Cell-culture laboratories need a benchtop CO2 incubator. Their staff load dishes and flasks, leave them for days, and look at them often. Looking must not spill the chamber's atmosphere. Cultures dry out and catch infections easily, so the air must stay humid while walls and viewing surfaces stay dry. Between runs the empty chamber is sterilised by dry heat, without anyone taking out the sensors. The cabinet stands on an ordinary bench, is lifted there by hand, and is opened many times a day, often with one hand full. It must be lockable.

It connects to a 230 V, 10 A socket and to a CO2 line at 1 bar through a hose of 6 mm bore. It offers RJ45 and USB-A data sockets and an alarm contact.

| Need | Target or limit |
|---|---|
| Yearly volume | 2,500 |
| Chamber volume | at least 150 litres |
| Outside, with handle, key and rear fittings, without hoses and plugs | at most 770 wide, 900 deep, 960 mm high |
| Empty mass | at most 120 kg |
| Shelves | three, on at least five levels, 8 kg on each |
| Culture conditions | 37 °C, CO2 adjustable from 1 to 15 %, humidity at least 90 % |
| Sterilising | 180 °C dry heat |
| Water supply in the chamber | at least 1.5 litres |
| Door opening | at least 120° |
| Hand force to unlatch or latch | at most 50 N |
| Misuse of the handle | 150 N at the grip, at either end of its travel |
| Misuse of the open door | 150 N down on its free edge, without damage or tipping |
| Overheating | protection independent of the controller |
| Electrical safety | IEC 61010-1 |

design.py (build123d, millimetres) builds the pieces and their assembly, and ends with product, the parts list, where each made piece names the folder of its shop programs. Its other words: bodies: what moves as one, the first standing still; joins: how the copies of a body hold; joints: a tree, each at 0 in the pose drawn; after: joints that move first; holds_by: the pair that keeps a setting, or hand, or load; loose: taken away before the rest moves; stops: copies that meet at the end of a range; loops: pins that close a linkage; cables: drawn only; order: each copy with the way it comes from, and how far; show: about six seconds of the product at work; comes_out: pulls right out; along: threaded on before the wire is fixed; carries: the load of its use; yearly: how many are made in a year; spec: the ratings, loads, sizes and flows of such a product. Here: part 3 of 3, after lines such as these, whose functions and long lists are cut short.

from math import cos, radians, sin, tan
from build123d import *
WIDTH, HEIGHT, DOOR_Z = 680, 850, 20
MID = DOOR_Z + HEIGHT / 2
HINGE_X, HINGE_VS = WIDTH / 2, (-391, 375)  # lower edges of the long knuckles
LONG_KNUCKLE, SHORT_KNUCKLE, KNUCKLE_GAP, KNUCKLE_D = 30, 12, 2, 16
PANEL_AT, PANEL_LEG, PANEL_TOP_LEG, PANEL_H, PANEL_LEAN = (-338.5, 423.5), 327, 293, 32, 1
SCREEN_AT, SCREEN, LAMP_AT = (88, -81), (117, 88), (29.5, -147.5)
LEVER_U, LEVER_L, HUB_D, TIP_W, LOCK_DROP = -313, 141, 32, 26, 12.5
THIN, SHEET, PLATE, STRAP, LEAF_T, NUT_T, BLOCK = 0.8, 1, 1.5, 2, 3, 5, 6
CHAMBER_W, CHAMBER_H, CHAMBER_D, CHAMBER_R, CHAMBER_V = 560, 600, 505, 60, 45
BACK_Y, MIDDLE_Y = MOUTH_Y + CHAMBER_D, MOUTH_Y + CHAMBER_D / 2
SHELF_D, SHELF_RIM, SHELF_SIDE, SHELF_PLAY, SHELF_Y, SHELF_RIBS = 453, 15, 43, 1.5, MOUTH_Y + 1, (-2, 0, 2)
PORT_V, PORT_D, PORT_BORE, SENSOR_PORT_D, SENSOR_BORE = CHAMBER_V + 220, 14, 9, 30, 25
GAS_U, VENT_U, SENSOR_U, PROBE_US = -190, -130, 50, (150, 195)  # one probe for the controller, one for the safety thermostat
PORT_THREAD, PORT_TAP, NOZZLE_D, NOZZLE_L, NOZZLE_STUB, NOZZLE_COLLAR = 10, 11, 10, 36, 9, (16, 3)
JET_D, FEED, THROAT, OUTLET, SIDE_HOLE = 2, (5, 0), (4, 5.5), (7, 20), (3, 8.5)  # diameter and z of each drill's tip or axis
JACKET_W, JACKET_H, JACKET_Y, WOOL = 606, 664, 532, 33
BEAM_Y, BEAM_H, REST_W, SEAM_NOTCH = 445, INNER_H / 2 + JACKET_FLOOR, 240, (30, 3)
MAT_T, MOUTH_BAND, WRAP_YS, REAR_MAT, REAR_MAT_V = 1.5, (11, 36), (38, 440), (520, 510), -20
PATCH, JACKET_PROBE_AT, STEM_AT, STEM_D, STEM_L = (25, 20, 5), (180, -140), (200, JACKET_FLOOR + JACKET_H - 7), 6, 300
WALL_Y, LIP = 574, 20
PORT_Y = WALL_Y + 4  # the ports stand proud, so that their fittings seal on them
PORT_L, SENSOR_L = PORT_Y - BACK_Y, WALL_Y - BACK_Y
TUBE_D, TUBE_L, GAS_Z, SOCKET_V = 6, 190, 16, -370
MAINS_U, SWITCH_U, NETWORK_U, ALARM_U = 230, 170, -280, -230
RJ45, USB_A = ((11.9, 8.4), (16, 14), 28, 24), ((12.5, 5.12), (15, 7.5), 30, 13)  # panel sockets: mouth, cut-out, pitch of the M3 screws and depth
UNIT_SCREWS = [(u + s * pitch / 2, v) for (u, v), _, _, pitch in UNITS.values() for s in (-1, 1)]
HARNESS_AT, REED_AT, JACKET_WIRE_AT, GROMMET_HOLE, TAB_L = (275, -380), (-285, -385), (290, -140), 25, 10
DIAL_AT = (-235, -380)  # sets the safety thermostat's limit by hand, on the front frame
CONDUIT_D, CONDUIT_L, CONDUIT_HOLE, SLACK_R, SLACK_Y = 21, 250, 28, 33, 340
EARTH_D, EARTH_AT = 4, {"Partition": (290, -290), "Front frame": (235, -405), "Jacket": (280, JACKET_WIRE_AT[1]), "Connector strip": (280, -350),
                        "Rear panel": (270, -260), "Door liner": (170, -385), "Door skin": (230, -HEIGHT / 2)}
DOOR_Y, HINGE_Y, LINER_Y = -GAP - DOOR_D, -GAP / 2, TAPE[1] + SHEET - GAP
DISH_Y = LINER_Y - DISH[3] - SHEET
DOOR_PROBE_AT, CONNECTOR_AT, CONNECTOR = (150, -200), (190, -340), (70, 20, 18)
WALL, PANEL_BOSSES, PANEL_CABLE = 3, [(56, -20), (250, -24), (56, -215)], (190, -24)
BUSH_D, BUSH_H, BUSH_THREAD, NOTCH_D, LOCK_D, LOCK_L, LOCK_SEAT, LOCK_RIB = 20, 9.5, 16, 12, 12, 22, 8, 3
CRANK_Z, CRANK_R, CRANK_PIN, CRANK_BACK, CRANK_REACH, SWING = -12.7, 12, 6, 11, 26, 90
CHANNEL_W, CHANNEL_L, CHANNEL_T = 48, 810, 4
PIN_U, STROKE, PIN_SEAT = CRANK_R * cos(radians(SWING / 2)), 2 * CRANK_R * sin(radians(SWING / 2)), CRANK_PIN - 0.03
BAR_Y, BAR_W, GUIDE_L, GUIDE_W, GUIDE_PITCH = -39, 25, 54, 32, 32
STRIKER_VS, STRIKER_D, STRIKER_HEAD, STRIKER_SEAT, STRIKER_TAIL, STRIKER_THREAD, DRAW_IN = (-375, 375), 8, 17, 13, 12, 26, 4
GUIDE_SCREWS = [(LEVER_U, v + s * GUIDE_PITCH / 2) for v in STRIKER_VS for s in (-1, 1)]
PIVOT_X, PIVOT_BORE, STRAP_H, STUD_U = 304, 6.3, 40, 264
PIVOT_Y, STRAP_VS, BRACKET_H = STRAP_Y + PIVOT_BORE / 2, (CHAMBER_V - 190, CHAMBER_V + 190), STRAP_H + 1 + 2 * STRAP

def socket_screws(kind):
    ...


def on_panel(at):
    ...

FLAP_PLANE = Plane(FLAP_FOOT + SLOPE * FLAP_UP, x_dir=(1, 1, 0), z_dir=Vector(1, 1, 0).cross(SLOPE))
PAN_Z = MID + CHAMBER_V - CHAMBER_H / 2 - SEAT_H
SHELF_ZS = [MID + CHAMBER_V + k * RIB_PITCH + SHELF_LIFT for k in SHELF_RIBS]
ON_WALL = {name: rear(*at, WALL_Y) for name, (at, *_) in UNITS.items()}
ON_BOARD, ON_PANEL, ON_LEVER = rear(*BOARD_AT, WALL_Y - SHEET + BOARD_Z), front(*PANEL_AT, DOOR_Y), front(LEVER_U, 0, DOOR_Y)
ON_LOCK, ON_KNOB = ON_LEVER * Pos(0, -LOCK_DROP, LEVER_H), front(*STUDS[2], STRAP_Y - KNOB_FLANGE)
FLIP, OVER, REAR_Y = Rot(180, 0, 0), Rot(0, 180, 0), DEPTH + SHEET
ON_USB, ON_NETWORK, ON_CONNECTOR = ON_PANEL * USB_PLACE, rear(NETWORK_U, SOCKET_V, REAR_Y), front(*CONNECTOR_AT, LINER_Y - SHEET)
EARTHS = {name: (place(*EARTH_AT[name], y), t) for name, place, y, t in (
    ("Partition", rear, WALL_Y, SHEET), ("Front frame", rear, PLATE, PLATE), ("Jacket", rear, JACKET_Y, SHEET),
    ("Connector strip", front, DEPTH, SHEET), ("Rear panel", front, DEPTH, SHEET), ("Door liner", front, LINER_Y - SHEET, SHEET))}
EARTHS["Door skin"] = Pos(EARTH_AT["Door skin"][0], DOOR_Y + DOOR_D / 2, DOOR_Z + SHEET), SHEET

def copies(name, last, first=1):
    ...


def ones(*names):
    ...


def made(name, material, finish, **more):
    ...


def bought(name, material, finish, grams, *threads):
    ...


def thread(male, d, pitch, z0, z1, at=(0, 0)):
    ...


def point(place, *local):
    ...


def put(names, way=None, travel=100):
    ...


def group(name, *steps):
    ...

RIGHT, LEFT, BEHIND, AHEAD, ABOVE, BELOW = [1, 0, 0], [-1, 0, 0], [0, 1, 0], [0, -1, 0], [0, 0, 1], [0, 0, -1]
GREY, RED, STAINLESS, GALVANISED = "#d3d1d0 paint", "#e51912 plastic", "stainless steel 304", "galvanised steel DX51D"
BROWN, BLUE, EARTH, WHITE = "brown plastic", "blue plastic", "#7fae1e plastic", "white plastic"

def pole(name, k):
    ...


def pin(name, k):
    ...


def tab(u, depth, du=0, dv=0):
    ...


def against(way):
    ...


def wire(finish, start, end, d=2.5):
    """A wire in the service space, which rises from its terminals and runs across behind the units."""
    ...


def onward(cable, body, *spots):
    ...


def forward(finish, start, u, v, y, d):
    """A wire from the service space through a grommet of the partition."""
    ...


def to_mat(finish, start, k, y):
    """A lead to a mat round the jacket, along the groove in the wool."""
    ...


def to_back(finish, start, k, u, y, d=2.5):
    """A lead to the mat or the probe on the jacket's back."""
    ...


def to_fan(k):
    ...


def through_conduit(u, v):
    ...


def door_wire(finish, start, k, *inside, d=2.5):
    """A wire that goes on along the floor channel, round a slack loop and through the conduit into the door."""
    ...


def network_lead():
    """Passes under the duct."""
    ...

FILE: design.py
def dial_lead():
    """Passes in front of the network socket, and through the door switch's grommets."""
    cable = forward("grey plastic", pole("thermostat", 6), REED_AT[0] + 3, REED_AT[1] - 5, BEAM_Y - 20, 3)
    cable["through"][2][1][1] = WALL_Y + 36
    return onward(cable, "cabinet", ([DIAL_AT[0], 18, MID + DIAL_AT[1]], AHEAD))


def to_screen(k):
    """Up the door's hinge side, along its top and into the corner panel."""
    u, v = on_panel(PANEL_CABLE)
    y, shift = DOOR_Y + 8 + 6 * k, 5 * k - 2.5
    return [([326, y, MID - 280], ABOVE), ([326, y, MID + 370], ABOVE), ([296, y, MID + v], LEFT), ([u + 25, y, MID + v], LEFT),
            ([u, DOOR_Y + 3, MID + v + shift], AHEAD), ([u - 3, DOOR_Y - 6, MID + v + shift], [-1, -1, 0]), (point(ON_PANEL, SCREEN_AT[0] + SCREEN[0] / 2 - 10, -55 + shift, 14), LEFT)]


def to_connector(k):
    end = point(ON_CONNECTOR, 15 * (k - 1), -5, CONNECTOR[2])
    return ([HARNESS_AT[0] - 25, DOOR_Y + 18, end[2] - 15], LEFT), (end, BEHIND)

def to_dish(finish, k, u, v, d=2.5):
    """A lead from the door's connector up the back of the liner's dish."""
    start = {"d": d, "finish": finish, "through": [["door", point(ON_CONNECTOR, 15 * (k - 1), 5, CONNECTOR[2]), AHEAD]]}
    return onward(start, "door", *[([u, DISH_Y - MAT_T - d / 2, MID + up], ABOVE) for up in (CONNECTOR_AT[1] + 40, v)])


def earth(name):
    return point(EARTHS[name][0], TAB_L, 0, 1.5), list(EARTHS[name][0].z_axis.direction)


def earth_ahead(name, u, v, y):
    """An earth wire through a grommet of the partition to a stud in front of it."""
    return onward(forward(EARTH, earth("Partition"), u, v, y, 2.5), "cabinet", (earth(name)[0], AHEAD))


def panel_wire(d, start, end):
    return {"d": d, "finish": "black plastic", "through": [["door", point(ON_PANEL, *start), list(way)] for start, way in (start, end)]}


cables = [
    wire(BROWN, tab(MAINS_U, 45, -7), tab(SWITCH_U, 28, -5, -6)), wire(BROWN, tab(SWITCH_U, 28, -5, 6), pole("terminals", 2)),
    wire(BLUE, tab(MAINS_U, 45, 7), tab(SWITCH_U, 28, 5, -6)), wire(BLUE, tab(SWITCH_U, 28, 5, 6), pole("terminals", 1)),
    wire(EARTH, tab(MAINS_U, 45, 0, 8), earth("Partition")), *[wire(EARTH, earth("Partition"), end) for end in (pole("supply", 2), earth("Connector strip"), earth("Rear panel"))],
    earth_ahead("Front frame", *HARNESS_AT, BEAM_Y - 15), earth_ahead("Jacket", *JACKET_WIRE_AT, WALL_Y - 10),
    wire(BROWN, pole("terminals", 2), pole("supply", 0)), wire(BLUE, pole("terminals", 1), pole("supply", 1)),
    wire(BROWN, pole("terminals", 2), pole("cut-out", 0)), wire(BROWN, pole("cut-out", 1), pole("thermostat", 0)),
    wire(BROWN, pole("thermostat", 1), pole("relay", 0)), wire(BROWN, pole("relay", 0), pole("door relay", 0)),
    wire(BLUE, pole("terminals", 0), pole("terminals", 1)), wire(BLUE, pole("terminals", 1), pole("thermostat", 2)), wire("grey plastic", pin("thermostat", 1), pole("thermostat", 5), 4),
    to_mat(BROWN, pole("relay", 1), 0.5, WRAP_YS[1] - 15), to_mat(BLUE, pole("terminals", 0), 1.5, WRAP_YS[1] - 15),
    to_mat(BROWN, pole("door relay", 1), -0.5, MOUTH_BAND[1] - 8), to_mat(BLUE, pole("terminals", 0), -1.5, MOUTH_BAND[1] - 8),
    to_back(BROWN, pole("relay", 1), 2, REAR_MAT[0] / 2 - 20, JACKET_Y + MAT_T), to_back(BLUE, pole("terminals", 0), -2, REAR_MAT[0] / 2 - 20, JACKET_Y + MAT_T),
    *[to_back(WHITE, pin("jacket probe", k), k - 0.5, JACKET_PROBE_AT[0], JACKET_Y + MAT_T + PATCH[2], 1.4) for k in (0, 1)],
    *[wire(WHITE, pin(name, k), pole(name, first + k), d) for name, first, d in (("supply", 3, 1.8), ("relay", 2, 1.4), ("door relay", 2, 1.4), ("valve", 0, 1.4)) for k in (0, 1)],
    *[to_fan(k) for k in (0, 1)],
    *[wire(WHITE, pin("alarm", k), tab(ALARM_U, 18, 4 * k - 2), 1.4) for k in (0, 1)],
    *[wire(WHITE, start, ([u + 3 * k - 1.5, PORT_Y + 18, MID + PORT_V], BEHIND), 1.4) for k in (0, 1) for u, start in zip(PROBE_US, (pin("probe", k), pole("thermostat", 3 + k)))],
    *[forward(WHITE, pin("door switch", k), REED_AT[0] + 3 * k - 1.5, REED_AT[1], 25, 1.4) for k in (0, 1)],
    dial_lead(),
    wire("grey plastic", pin("sensor", 1), (point(ON_WALL["sensor"], 0, -35, 50), BELOW), 4),
    # A corrugated conduit, gripped in the liner, slides out through the frame as the door opens; in it, the mains cores have a sleeve of their own
    {"d": CONDUIT_D, "finish": "black plastic", "through": through_conduit(*HARNESS_AT)},
    door_wire(BROWN, pole("door relay", 1), 0, *to_connector(2)), door_wire(BLUE, pole("terminals", 0), 2, *to_connector(1)),
    to_dish(BROWN, 2, CONNECTOR_AT[0] + 15, CHAMBER_V - 270), to_dish(BLUE, 1, CONNECTOR_AT[0], CHAMBER_V - 270),
    door_wire(EARTH, earth("Partition"), 4, ([240, DOOR_Y + 22, MID + EARTH_AT["Door liner"][1]], LEFT), (earth("Door liner")[0], BEHIND)),
    {"d": 2.5, "finish": EARTH, "through": [["door", *earth("Door liner")], ["door", earth("Door skin")[0], BELOW]]},
    door_wire("grey plastic", pin("screen", 2), 3, *to_screen(0), d=4), network_lead(),
    door_wire("grey plastic", pin("door probe", 0.5), 1, *to_connector(0), d=4), to_dish("grey plastic", 0, DOOR_PROBE_AT[0], DOOR_PROBE_AT[1] - 10, 3),
    *[panel_wire(1, ((LAMP_AT[0] + k, LAMP_AT[1], PANEL_H - WALL - 5), (0, 0.5, 0.2)), ((45 + 2 * k, -115, 14), ABOVE)) for k in (-1, 1)],
    onward({"d": 3, "finish": "black plastic", "through": []}, "door", (point(ON_USB, 0, USB_A[1][1] / 2 + 1.5, -9), ABOVE), (point(ON_PANEL, PANEL_CABLE[0] - 5, PANEL_CABLE[1] - 20, -9), ABOVE),
           (point(ON_PANEL, PANEL_CABLE[0] - 5, PANEL_CABLE[1], 0), AHEAD), (point(ON_PANEL, SCREEN_AT[0] + SCREEN[0] / 2 - 10, -65, 14), LEFT))]

LOCK = "lock cylinder with key and cam, 12 mm"
MATS = {"Heater": (780, 1780), "Rear heater": (220, 500), "Mouth heater": (100, 120), "Door heater": (280, 620)}  # watts and grams
pieces = {
    **{k: v for name in ("Base", "Side", "Top", "Door skin") for k, v in made(name, "steel DC01", GREY).items()},
    **{k: v for name in ("Jacket", "Jacket top", "Jacket floor", "Chamber rest", "Partition", "Rear panel", "Connector strip", "Sensor cover")
       for k, v in made(name, GALVANISED, "zinc steel").items()},
    **{k: v for name in ("Chamber left", "Chamber right", "Chamber rim", "Port tube", "Sensor tube", "Nozzle", "Shelf", "Water pan", "Basin", "Duct", "Duct lid", "Divider",
                         "Glass bracket", "Glass strap", "Glass stud", "Knob bush", "Hinge pin") for k, v in made(name, STAINLESS, "stainless steel").items()},
    **made("Front frame", STAINLESS, GREY), **made("Beam", STAINLESS, GREY), **made("Door liner", "stainless steel 430", "stainless steel"),
    **made("Nut plate", "mild steel S235", GREY), **made("Striker plate", "mild steel S235", GREY), **made("Lock plate", "structural steel S355", GREY),
    **made("Frame leaf", "structural steel S355", "black paint"), **made("Door leaf", "structural steel S355", "black paint"),
    **made("Striker", "bolt steel 23MnB4", "zinc steel"), **made("Locking bar", "structural steel S355", "zinc steel"), **made("Bar guide", "steel DC01", "zinc steel"),
    **made("Crank", "alloy steel 42CrMo4", "zinc steel"), **made("Spindle", "alloy steel 42CrMo4", "zinc steel"), **made("Lever bush", "brass C360", "brass"),
    **made("Lever", "PA6-GF30", "#2b2b2b plastic"), **made("Corner panel", "PC-ABS V0", RED), **made("USB flap", "TPE", "#d4140f plastic"),
    **made("Knob", "PPS-GF40", "dark grey plastic"), **made("Keeper", "PPS-GF40", "dark grey plastic"),
    **made("Foot", "rubber EPDM", "black rubber"), **made("Collar", "silicone", "grey rubber"), **made("Glass pad", "silicone", "grey rubber"),
    **made("Control board", "FR4", "green plastic"),
    **{name: {"bought": standard} for standard, names in {
        "TAPPING 3.5x9.5": ("Side screw", "Unit screw", "Rear screw", "Cover screw", "Screen screw", "Liner screw"),
        "TAPPING 4.2x13": ("Panel screw", "Fan screw"), "ISO7380 M4x5": ("Guide screw",),
        "ISO7380 M5x10": ("Leaf screw",), "ISO7045 M3x6": ("Board screw", "Socket screw"), "ISO4017 M6x16": ("Foot bolt",),
        "ISO4032 M4": ("Earth nut",), "ISO4032 M8": ("Striker nut",), "ISO4035 M8x1": ("Switch nut",), "ISO4035 M12x1": ("Socket nut", "Dial nut"),
        "CLINCH M4": ("Frame nut", "Jacket nut"), "CLINCH M6": ("Foot nut",), "STANDOFF M3x10": ("Standoff",), "STUD M4x10": ("Earth stud",),
        "DIN6799 7": ("Hinge clip",), "MAGNET 15x8": ("Switch magnet",)}.items() for name in names},
    **{name: {"bought": standard, "material": STAINLESS, "finish": "stainless steel"} for name, standard in (
        ("Rim screw", "ISO7380 M4x16"), ("Keeper screw", "ISO7380 M4x8"), ("Bracket screw", "ISO7380 M4x6"), ("Strap screw", "ISO7380 M5x8"), ("Knob screw", "ISO7380 M5x20"), ("Pivot clip", "DIN6799 5"))},
    "Lamp": {"bought": "LED 3", "finish": "#8fe02a plastic"},
    "Sensor seal": {"bought": "ORING 21x2.5", "material": "rubber FKM"},
    "Knob spring": {**bought("bowed spring washer 19 x 10.5 x 0.2, free height 0.8", "stainless spring steel 301", "stainless steel", 0.3), "flexible": True},
    "Lever spring": {**bought("DIN 2093 C 20 disc spring 20 x 10.2 x 0.5, free height 1.15", "spring steel", "blackened steel", 0.9), "flexible": True},
    "Crank screw": bought("ISO 7380-2 flanged button screw M5x8", "bolt steel 23MnB4", "zinc steel", 2.5, thread(True, 5, 0.8, 0, -8)),
    "Bush nut": bought("panel nut M16x1, 24 x 6", "mild steel S235", "zinc steel", 14, thread(False, BUSH_THREAD, 1, 0, 6)),
    "Crank pin": bought("ISO 8734 hardened dowel pin 6 m6 x 14", "bearing steel 100Cr6", "steel", 3),
    "Spacer": bought("steatite spacer 10 x 4.5 x 6", "ceramic", WHITE, 1),
    **{name: bought("cable tie 4.8, heat-stabilised", "PA6", WHITE, 0.5) for name in ("Cable tie", "Conduit tie")},
    "Conduit guide": bought("snap bushing for a hole of 28, bore 22.5", "PA6", "black plastic", 4),
    "Door connector": bought("plug-in terminal block, 4 poles, 400 V 10 A", "PA6 V0", "grey plastic", 25),
    "Liner tape": bought("glass-fibre insulating tape 14 x 2", "glass-fibre felt", WHITE, 60),
    "Mains switch": bought("snap-in rocker switch 22 x 30, 2 poles, 250 V 16 A", "PA6 V0", "black plastic", 14),
    "Nozzle washer": bought("silicone sealing washer 16 x 10.2 x 2.4", "silicone", "grey rubber", 0.4),
    "Hinge bush": bought("flanged plain bearing 8 x 10 x 12", "acetal (POM)", "black plastic", 0.6),
    "Pivot pin": bought("grooved clevis pin 6 x 50", STAINLESS, "stainless steel", 12),
    "Knob magnet": bought("AlNiCo pot magnet, counterbored for M5, 30 N, 450 C", "mild steel S235", "nickel", 28),
    "Glass": bought("toughened glass 592 x 632 x 5, drilled", "glass", "clear", 4600),
    "Sampling plug": bought("silicone plug for a hole of 8", "silicone", "grey rubber", 1),
    "Inner gasket": bought("silicone lip seal, 50 Shore A, joined into a ring", "silicone", "grey rubber", 230),
    "Outer gasket": bought("self-adhesive hollow silicone seal, 50 Shore A, joined into a ring", "silicone", "grey rubber", 120),
    "Grommet": bought("grommet for a hole of 25 in sheet of 1", "rubber EPDM", "black rubber", 2),
    "Frame grommet": bought("grommet for a hole of 25 in sheet of 1.5", "rubber EPDM", "black rubber", 2),
    **{f"{name} wool": bought("foil-faced mineral wool mat, cut to size", "mineral wool", "#c9c2a0 paint", grams) for name, grams in (("Hood", 2900), ("Floor", 2600), ("Tail", 600), ("Rear", 1000), ("Duct", 100), ("Door", 830))},
    **{name: bought(f"silicone heater mat 230 V {watts} W with thermal fuse, for 230 C", "silicone", "#b5482a rubber", grams) for name, (watts, grams) in MATS.items()},
    **{name: bought("self-adhesive Pt1000 surface probe", "silicone", "grey rubber", 2) for name in ("Door probe", "Jacket probe")},
    "Power supply": bought("enclosed power supply 230 V to 24 V 35 W", "aluminium 5052-H32", "aluminium", 230),
    "Terminal block": bought("terminal block, 3 poles, 450 V 24 A", "PA6 V0", "grey plastic", 30),
    "Relay": bought("solid-state relay 230 V 25 A, input 24 V", "PBT-GF30 V0", "black plastic", 90),
    "Thermal cut-out": bought("thermal cut-out 210 C with a stem of 300, 250 V 16 A, manual reset", STAINLESS, "steel", 110),
    # Only the limit dial chooses its limit: 39 C with the contact open, 195 C with it closed; the screen shows limit and trips
    "Safety thermostat": bought("electronic safety thermostat, class 3.1, Pt1000 input, two limits chosen by an outside contact, RS-485 for reading only, supply 230 V, relay 250 V 16 A", "PC V0", "grey plastic", 180),
    "CO2 sensor": bought("infrared CO2 probe 0 to 20 %, 24 V 1 W, sterilisable at 180 C", STAINLESS, "stainless steel", 350),
    "Gas valve": bought("solenoid valve 2/2, normally closed, orifice 0.6, 24 V 2 W, push-in 6", "brass CW617N", "black plastic", 120),
    "Gas filter": bought("sterile in-line gas filter 0.2 um, push-in 6", "PP", WHITE, 15),
    "Gas tube": bought("PTFE tube 6 x 4", "PTFE", WHITE, 6), "Inlet tube": bought("polyurethane tube 6 x 4", "TPU", BLUE, 5),
    "Gas elbow": bought("swivel push-in elbow M10x1 with FKM seals, 150 C", STAINLESS, "stainless steel", 25, thread(True, PORT_THREAD, 1, 0, -8)),
    "Gas inlet": bought("bulkhead union M12x1, push-in to hose tail", "brass CW617N", "nickel", 25, thread(True, 12, 1, 0, -18)),
    "Vent filter": bought("sintered vent filter on a stem, M10x1 with sealing ring", STAINLESS, "stainless steel", 40, thread(True, PORT_THREAD, 1, 0, -8)),
    "Chamber probe": bought("screw-in Pt1000 probe M10x1 with sealing ring", STAINLESS, "stainless steel", 35, thread(True, PORT_THREAD, 1, 0, -8)),
    "Fan": bought("fan 60 x 60 x 25, 24 V 1.5 W", "PBT-GF30 V0", "black plastic", 55),
    "Door switch": bought("threaded reed switch M8x1, 30 V 0.5 A", "PA6", "black plastic", 3, thread(True, 8, 1, 0, -25)),
    "Limit dial": bought("rotary switch M12x1 with dial, 2 positions, 30 V 0.1 A", "PA6 V0", "black plastic", 15, thread(True, 12, 1, 0, -18)),
    "Mains inlet": bought("snap-in IEC 60320 C14 inlet with filter and fuse T10A, 250 V", "PA6 V0", "black plastic", 60),
    **{name: bought(f"panel-mount {text}, two M3 inserts", "PBT-GF30 V0", "black plastic", 12, *(thread(False, 3, 0.5, -SHEET, -SHEET - 6, at) for at in socket_screws(kind)))
       for name, text, kind in (("Network socket", "RJ45 coupler", RJ45), ("USB socket", "USB type A socket with angled lead", USB_A))},
    "Alarm socket": bought("panel socket M12x1, 2 poles, 24 V", "brass CW617N", "nickel", 15, thread(True, 12, 1, 0, -18)),
    "Earth tab": bought("multi-way earthing tab for M4", "brass C260", "brass", 2), "Earth washer": bought("DIN 6798 toothed lock washer M4", "spring steel", "zinc steel", 0.2),
    "Touch screen": bought("5.7 inch touch panel 24 V 4 W with serial, USB and Ethernet ports", "glass", "#b4b2ae plastic", 300),
    "Lock body": bought(LOCK, "zinc", "chrome", 10), "Lock plug": bought(LOCK, "brass C360", "chrome", 13), "Key": bought(LOCK, "nickel silver", "nickel", 9)}
pieces["Port tube"]["threads"] = [thread(False, PORT_THREAD, 1, 0, PORT_TAP), thread(False, PORT_THREAD, 1, PORT_L, PORT_L - PORT_TAP)]
pieces["Striker"]["threads"] = [thread(True, STRIKER_D, 1.25, -STRIKER_TAIL, STRIKER_THREAD - STRIKER_TAIL)]
pieces["Lock plate"]["threads"] = [thread(False, 4, 0.7, 0, -CHANNEL_T, (0, v)) for u, v in GUIDE_SCREWS]
pieces["Striker plate"]["threads"] = [thread(False, STRIKER_D, 1.25, 0, -STRIKER_D)]
pieces["Nozzle"]["threads"] = [thread(True, PORT_THREAD, 1, -NOZZLE_STUB, -1.6)]


def each(names, others, how):
    """Joins copies pair by pair, or all of them to one."""
    return [[name, others if isinstance(others, str) else others[k], how] for k, name in enumerate(names)]


joins = [
    # Spot welds; the thick plates are stitch welded along their edges
    *[[s, plate, "weld"] for s in copies("Side", 2) for plate in ones("Base", "Top", "Front frame")], *each(ones("Base", "Top"), "Front frame-1", "weld"),
    *each(copies("Nut plate", 2) + copies("Striker plate", 2), "Front frame-1", "weld"), *each(copies("Nut plate", 4, 3) + ones("Lock plate"), "Door skin-1", "weld"),
    *each(ones("Jacket top", "Jacket floor"), "Jacket-1", "weld"), *each(ones("Duct", "Chamber rest"), "Jacket floor-1", "weld"),
    *each(ones("Divider", "Duct lid"), "Duct-1", "weld"), ["Beam-1", "Base-1", "weld"],
    # TIG seams; the rim carries only the chamber's front, and its back lies without a join on the rest over the beam
    *[["Chamber left-1", name, "weld"] for name in ones("Chamber right", "Chamber rim") + copies("Port tube", 2)],
    *[["Chamber right-1", name, "weld"] for name in ones("Chamber rim", "Sensor tube") + copies("Port tube", 4, 3)], ["Basin-1", "Water pan-1", "weld"],
    # Clinched, moulded in, pressed and snapped
    *each(copies("Frame nut", 6), "Front frame-1", "press"), *each(copies("Jacket nut", 6), 3 * ["Jacket floor-1"] + 3 * ["Jacket top-1"], "press"),
    *each(copies("Foot nut", 4), "Base-1", "press"), *each(copies("Standoff", 4), "Partition-1", "press"),
    *each(copies("Earth stud", len(EARTHS)), ones(*EARTHS), "press"), *each(copies("Foot", 4), copies("Foot bolt", 4), "overmould"), ["Lever-1", "Spindle-1", "overmould"],
    *each(copies("Hinge bush", 4), copies("Frame leaf", 2) + copies("Door leaf", 2), "press"),
    *each(ones("Mains inlet", "Mains switch"), "Connector strip-1", "snap"), ["Conduit guide-1", "Front frame-1", "snap"],
    ["Lock body-1", "Lever-1", "snap"], ["Crank pin-1", "Crank-1", "press"], ["USB flap-1", "Corner panel-1", "press"], ["Sampling plug-1", "Glass-1", "press"],
    # The toothed collet of a push-in fitting holds each end of a tube
    *each(["Gas tube-1", "Gas tube-2", "Inlet tube-1"], ones("Gas elbow", "Gas valve", "Gas filter"), "press"),
    *each(["Gas tube-1", "Gas tube-2", "Inlet tube-1"], ones("Gas valve", "Gas filter", "Gas inlet"), "press"),
    # Bonded with silicone adhesive
    # The bush's nut and the screws of crank, knob, glass straps and hinge leaves have thread locker as well
    ["Lamp-1", "Corner panel-1", "glue"], *each(ones("Outer gasket", "Door heater", "Liner tape", "Switch magnet"), "Door liner-1", "glue"), ["Door wool-1", "Door skin-1", "glue"],
    *each(ones("Heater", "Mouth heater", "Rear heater"), "Jacket-1", "glue"), *each(ones("Jacket probe", "Door probe"), ones("Rear heater", "Door heater"), "glue"),
    *each(copies("Spacer", 6) + ["Inner gasket-1"], "Chamber rim-1", "glue"), ["Collar-1", "Jacket floor-1", "glue"],
    *each(ones("Floor wool", "Tail wool"), "Base-1", "rests"), ["Hood wool-1", "Heater-1", "rests"]]

EARTH_SET = ("Earth stud", "Earth tab", "Earth washer", "Earth nut")
door = [*ones("Door skin", "Lock plate", "Corner panel", "Touch screen", "Lamp", "USB flap", "USB socket", "Lever bush", "Bush nut", "Door liner", "Liner tape", "Door heater", "Door probe", "Door wool",
              "Door connector", "Conduit tie", "Outer gasket", "Switch magnet"), *copies("Nut plate", 4, 3), *copies("Panel screw", 3), *copies("Screen screw", 4), *copies("Bar guide", 2), *copies("Guide screw", 4),
        *copies("Liner screw", 14), *copies("Socket screw", 4, 3), *copies("Door leaf", 2), *copies("Leaf screw", 8, 5), *copies("Hinge bush", 4, 3), *copies("Grommet", 6, 5),
        *[copy for name in EARTH_SET for copy in copies(name, 7, 6)]]
glass = [*ones("Glass", "Sampling plug", "Knob bush", "Knob spring", "Knob magnet", "Knob screw"), *copies("Glass pad", 6), *copies("Glass stud", 3), *copies("Glass strap", 2), *copies("Strap screw", 2)]
UNLOCKED = {"lever": SWING}
OPEN = {**UNLOCKED, "door": 180}
BOTH_OPEN = {**OPEN, "knob": 90, "glass": 110}
DOOR_SWING, GLASS_SWING, KNOB_SWING = 180, 170, 333


def earthing(sheet):
    """The stud goes in from the far face; tab, washer and nut go onto it."""
    way = earth(sheet)[1]
    return [put([f"{name}-{list(EARTHS).index(sheet) + 1}"], way if k else against(way), 15) for k, name in enumerate(EARTH_SET)]


cabinet_steps = [
    put(["Base-1"]), put(copies("Foot nut", 4) + ["Beam-1"], ABOVE), put(["Side-1"], LEFT), put(["Side-2"], RIGHT),
    group("frame", put(["Front frame-1"]), put(copies("Nut plate", 2) + copies("Striker plate", 2) + copies("Frame nut", 6), BEHIND), earthing("Front frame")[0]),

    put(["@frame"], AHEAD), put(["Top-1"], BEHIND, 700), *earthing("Front frame")[1:],
    # Each foot is moulded round its bolt, and the lever round its spindle
    *[step for k in range(1, 5) for step in (group(f"foot {k}", put([f"Foot bolt-{k}"]), put([f"Foot-{k}"], BELOW)), put([f"@foot {k}"], BELOW))],
    put(copies("Frame grommet", 2) + ones("Conduit guide", "Door switch", "Limit dial"), AHEAD, 40), {"put": ones("Switch nut", "Dial nut"), "path": [[0, 40, 0], [0, 0, 150], [0, 700, 0]]},  # in over the beam
    {"put": ["Cable tie-1"], "in_place": "tied"},  # the conduit and the wires to the front are laid now, and the tie grips the wires behind the beam
    {"put": ["Floor wool-1"], "path": [[0, 0, 150], [0, 700, 0]]}, put(["Tail wool-1"], BEHIND, 250),
    group("chamber", put(["Chamber left-1"]), put(["Chamber right-1"], RIGHT), put(["Chamber rim-1"], AHEAD), put(copies("Port tube", 4) + ["Sensor tube-1"], BEHIND), put(copies("Spacer", 6), AHEAD)),

    group("core", put(["Jacket floor-1"]), put(copies("Jacket nut", 3), BEHIND, 10),
          group("duct", put(["Duct-1"]), put(["Divider-1"], ABOVE), put(["Duct lid-1"], ABOVE)), put(["@duct"], BELOW),
          put(["Chamber rest-1"], ABOVE), put(["Jacket-1"], ABOVE, 700), *earthing("Jacket"),
          group("roof", put(["Jacket top-1"]), put(copies("Jacket nut", 6, 4), BEHIND, 10)), put(["@roof"], ABOVE),
          put(["Heater-1"], AHEAD, 500), put(["Mouth heater-1"], AHEAD), put(ones("Rear heater", "Duct wool"), BEHIND, 500), put(["Jacket probe-1"], BEHIND),
          {"put": ["Collar-1"], "path": [[0, 0, 62], [0, -400, 0]]}, {"put": ["@chamber"], "path": [[0, 0, 1.4], [0, -650, 0]]},  # carried in over the collar's lip, and set down on it
          put(["Rear wool-1"], BEHIND), put(["Hood wool-1"], ABOVE, 750)),
    {"put": ["@core"], "path": [[0, 0, 3], [0, 700, 0]]}, put(copies("Rim screw", 6), AHEAD),
    {"put": ["Inner gasket-1"], "in_place": "wound"},  # pushed over the frame's edge, bit by bit
    group("partition", put(["Partition-1"]), put(copies("Standoff", 4), AHEAD), *earthing("Partition"), put(copies("Grommet", 3), BEHIND)),
    put(["@partition"], BEHIND), put(copies("Side screw", 3), LEFT), put(copies("Side screw", 6, 4), RIGHT), put(["Grommet-4"], LEFT, 20),
    group("sensor", put(["CO2 sensor-1"]), put(["Sensor seal-1"], AHEAD)), put(["@sensor"], BEHIND, 200),
    put(ones("Power supply", "Terminal block", "Thermal cut-out", "Safety thermostat", "Control board", "Gas elbow", "Vent filter") + copies("Chamber probe", 2) + copies("Relay", 2), BEHIND, 400),
    *[{"put": [name], "path": [[0, 0, -20], [0, 100, 0]]} for name in ("Gas tube-1", "Gas valve-1", "Gas tube-2", "Gas filter-1", "Inlet tube-1")],
    put(copies("Unit screw", len(UNIT_SCREWS)) + copies("Board screw", 4), BEHIND),
    group("strip", put(["Connector strip-1"]), *earthing("Connector strip"), put(ones("Mains inlet", "Mains switch", "Alarm socket", "Gas inlet"), BEHIND),
          put(copies("Socket nut", 2) + ones("Network socket", "Fan"), AHEAD), put(copies("Socket screw", 2) + copies("Fan screw", 4), BEHIND)),
    put(["@strip"], BEHIND), group("back", put(["Rear panel-1"]), *earthing("Rear panel")), put(["@back"], BEHIND),
    put(copies("Rear screw", 11) + ["Sensor cover-1"], BEHIND), put(copies("Cover screw", 2), BEHIND),
    put(["Nozzle washer-1"], AHEAD, 550), put(["Nozzle-1"], AHEAD, 550),
    group("pan", put(["Water pan-1"]), put(["Basin-1"], ABOVE)), {"put": ["@pan"], "path": [[0, 0, 10], [0, -450, 0]]}, put(copies("Shelf", 3), AHEAD, 500),
    put(copies("Glass bracket", 2) + copies("Frame leaf", 2), AHEAD), put(copies("Bracket screw", 4) + copies("Leaf screw", 4), AHEAD), put(copies("Hinge bush", 2), ABOVE, 20),
    group("glass door", put(["Glass-1"]), put(copies("Glass pad", 3), BEHIND), put(copies("Glass pad", 6, 4) + ["Sampling plug-1"], AHEAD), put(copies("Glass stud", 3), BEHIND),
          put(copies("Glass strap", 2) + ["Knob bush-1"], AHEAD), put(copies("Strap screw", 2) + ["Knob-1"], AHEAD), put(["Knob spring-1"], AHEAD), put(["Knob magnet-1"], AHEAD), put(["Knob screw-1"], AHEAD)),
    put(["@glass door"], AHEAD), put(copies("Pivot pin", 2), ABOVE, 55), put(copies("Pivot clip", 2), LEFT, 12), put(["Keeper-1"], AHEAD), put(copies("Keeper screw", 2), AHEAD),
    *[step for k in (1, 2) for step in (group(f"striker {k}", put([f"Striker-{k}"]), put([f"Striker nut-{k}"], BEHIND)), put([f"@striker {k}"], AHEAD))]]
door_steps = [put(["Door skin-1"]), {"put": copies("Nut plate", 4, 3), "path": [[-20, 0, 0], [0, 50, 0]]}, {"put": ["Lock plate-1"], "path": [[20, 0, 0], [0, 60, 0]]},
          *earthing("Door skin"), put(["Lever bush-1", "Grommet-6"], AHEAD), put(ones("Bush nut", "USB socket"), BEHIND), put(copies("Socket screw", 4, 3), AHEAD),
          group("panel", put(["Corner panel-1"]), put(ones("Touch screen", "Lamp"), BEHIND), put(copies("Screen screw", 4), BEHIND),
                put(["USB flap-1"], list((ON_PANEL * FLAP_PLANE.location).z_axis.direction))),
          put(["@panel"], AHEAD), put(copies("Panel screw", 3), BEHIND),
          group("lever", put(["Spindle-1"]), put(["Lever-1"], AHEAD), put(ones("Lock body", "Lock plug", "Key"), AHEAD)), put(["@lever"], AHEAD), put(["Lever spring-1"], BEHIND),
          group("crank", put(["Crank-1"]), put(["Crank pin-1"], BEHIND)), put(["@crank"], BEHIND), put(["Crank screw-1", "Door wool-1"], BEHIND),
          # The crank's pin, the guides, the keyholes and the strikers' cones are greased
          group("bar", put(["Locking bar-1"]), put(["Bar guide-1"], BELOW), put(["Bar guide-2"], ABOVE)), put(["@bar"], BEHIND),
          put(copies("Guide screw", 4) + copies("Door leaf", 2), BEHIND), put(copies("Leaf screw", 8, 5), BEHIND), put(copies("Hinge bush", 4, 3), BELOW, 20),
          group("liner", put(["Door liner-1"]), *earthing("Door liner"), put(["Grommet-5", "Switch magnet-1", "Outer gasket-1"], BEHIND), put(ones("Door heater", "Liner tape", "Door connector"), AHEAD),
                put(["Door probe-1"], AHEAD), put(copies("Liner screw", 14, 13), BEHIND), {"put": ["Conduit tie-1"], "in_place": "tied"}),
          put(["@liner"], BEHIND), put(copies("Liner screw", 12), BEHIND)]
order = [*cabinet_steps, group("outer door", *door_steps),
         put(["@outer door"], AHEAD),  # hung with the lever turned; its liner comes off for wiring while it stands open
         put(copies("Hinge pin", 2), ABOVE, 55), put(copies("Hinge clip", 2), LEFT, 12)]

product = {
    "name": "CO2 incubator, 170 litres",
    "yearly": 2500,
    "pieces": pieces,
    "bodies": {"cabinet": [], "door": door, "lever": ones("Lever", "Spindle", "Lock body", "Lever spring", "Crank", "Crank pin", "Crank screw"), "key": ones("Lock plug", "Key"),
               "bar": ["Locking bar-1"], "glass": glass, "knob": ["Knob-1"], "pan": ones("Water pan", "Basin"), **{f"shelf {k}": [f"Shelf-{k}"] for k in (1, 2, 3)}},
    "joins": joins,
    "joints": [
        {"name": "door", "type": "hinge", "on": "cabinet", "moves": "door", "at": [HINGE_X, HINGE_Y, MID], "axis": ABOVE, "range": [0, DOOR_SWING], "after": UNLOCKED, "holds_by": "hand"},
        {"name": "lever", "type": "hinge", "on": "door", "moves": "lever", "at": point(ON_LEVER, 0, 0, 0), "axis": AHEAD, "range": [0, SWING], "holds_by": ones("Lever spring", "Lever bush")},
        {"name": "bar", "type": "slide", "on": "door", "moves": "bar", "at": [LEVER_U, BAR_Y, MID], "axis": ABOVE, "range": [0, STROKE]},
        # The key turns only while the lever hangs down; the cam then stands in the bush's notch and blocks the lever, and the key pulls out
        {"name": "key", "type": "hinge", "on": "lever", "moves": "key", "at": point(ON_LOCK, 0, 0, 0), "axis": AHEAD, "range": [0, 180]},
        # Knob, glass and shelves need the outer door only half open; with the knob turned clear, its magnet takes the glass along with that door
        {"name": "knob", "type": "hinge", "on": "glass", "moves": "knob", "at": point(ON_KNOB, 0, 0, 0), "axis": BEHIND, "range": [0, KNOB_SWING], "after": OPEN, "holds_by": ones("Knob spring", "Knob")},
        {"name": "glass", "type": "hinge", "on": "cabinet", "moves": "glass", "at": [PIVOT_X, PIVOT_Y, MID], "axis": ABOVE, "range": [0, GLASS_SWING], "after": {**OPEN, "knob": 90}, "holds_by": "hand"},
        # The pan is lifted, and then taken out through the open doors
        {"name": "pan", "type": "slide", "on": "cabinet", "moves": "pan", "at": [0, MIDDLE_Y, PAN_Z], "axis": ABOVE, "range": [0, 20], "loose": True},
        *[{"name": f"shelf {k + 1}", "type": "slide", "on": "cabinet", "moves": f"shelf {k + 1}", "at": [0, MIDDLE_Y, z], "axis": AHEAD, "range": [0, SHELF_D],
           "after": BOTH_OPEN, "comes_out": True} for k, z in enumerate(SHELF_ZS)]],
    "loops": [{"between": ["bar", "lever"], "type": "slot", "at": [LEVER_U + PIN_U, BAR_Y - LEAF_T / 2, MID - STROKE / 2], "axis": AHEAD, "along": RIGHT}],
    "stops": [*[{"joint": "lever", "at": angle, "between": ones("Crank", "Lock plate")} for angle in (0, SWING)],
              {"joint": "door", "at": DOOR_SWING, "between": ["Door skin-1", "Side-2"]}, {"joint": "knob", "at": 0, "between": ["Knob-1", "Keeper-1"]}],
    "cables": cables,
    "order": order,
    "show": [{"light": True, "seconds": 0.6}, {"move": {"lever": SWING}, "seconds": 0.8}, {"move": {"door": 130}, "seconds": 1.6}, {"move": {"knob": 90}, "seconds": 0.6},
             {"move": {"glass": 105}, "seconds": 1.3}, {"move": {"shelf 2": 200}, "seconds": 1.1}],
    "carries": [{"on": [shelf], "newtons": 100} for shelf in copies("Shelf", 3)],
    "spec": {"size": [WIDTH + KNUCKLE_D / 2, None, DOOR_Z + HEIGHT], "grams": 95000, "volts": 230, "watts": 1400, "hot": dict.fromkeys(ones(*MATS), 200),
             "loads": [{"joint": "lever", "newtons": 150}, *[{"in": name, "bar": 0.001} for name in ones("Chamber left", "Chamber right", "Door liner", "Glass")]],  # the chamber is vented
             # The valve is drawn open; it is shut without current, and its orifice meters the gas
             "flows": [{"of": "gas", "bar": 1, "in": [GAS_U, REAR_Y - 3, MID + SOCKET_V], "out": [GAS_U, BACK_Y - 28, MID + PORT_V], "bore": JET_D}],
             "work": [{"drive": "lever", "by": "hand", "out": "bar", "travel": 16, "newtons": 140}]}}
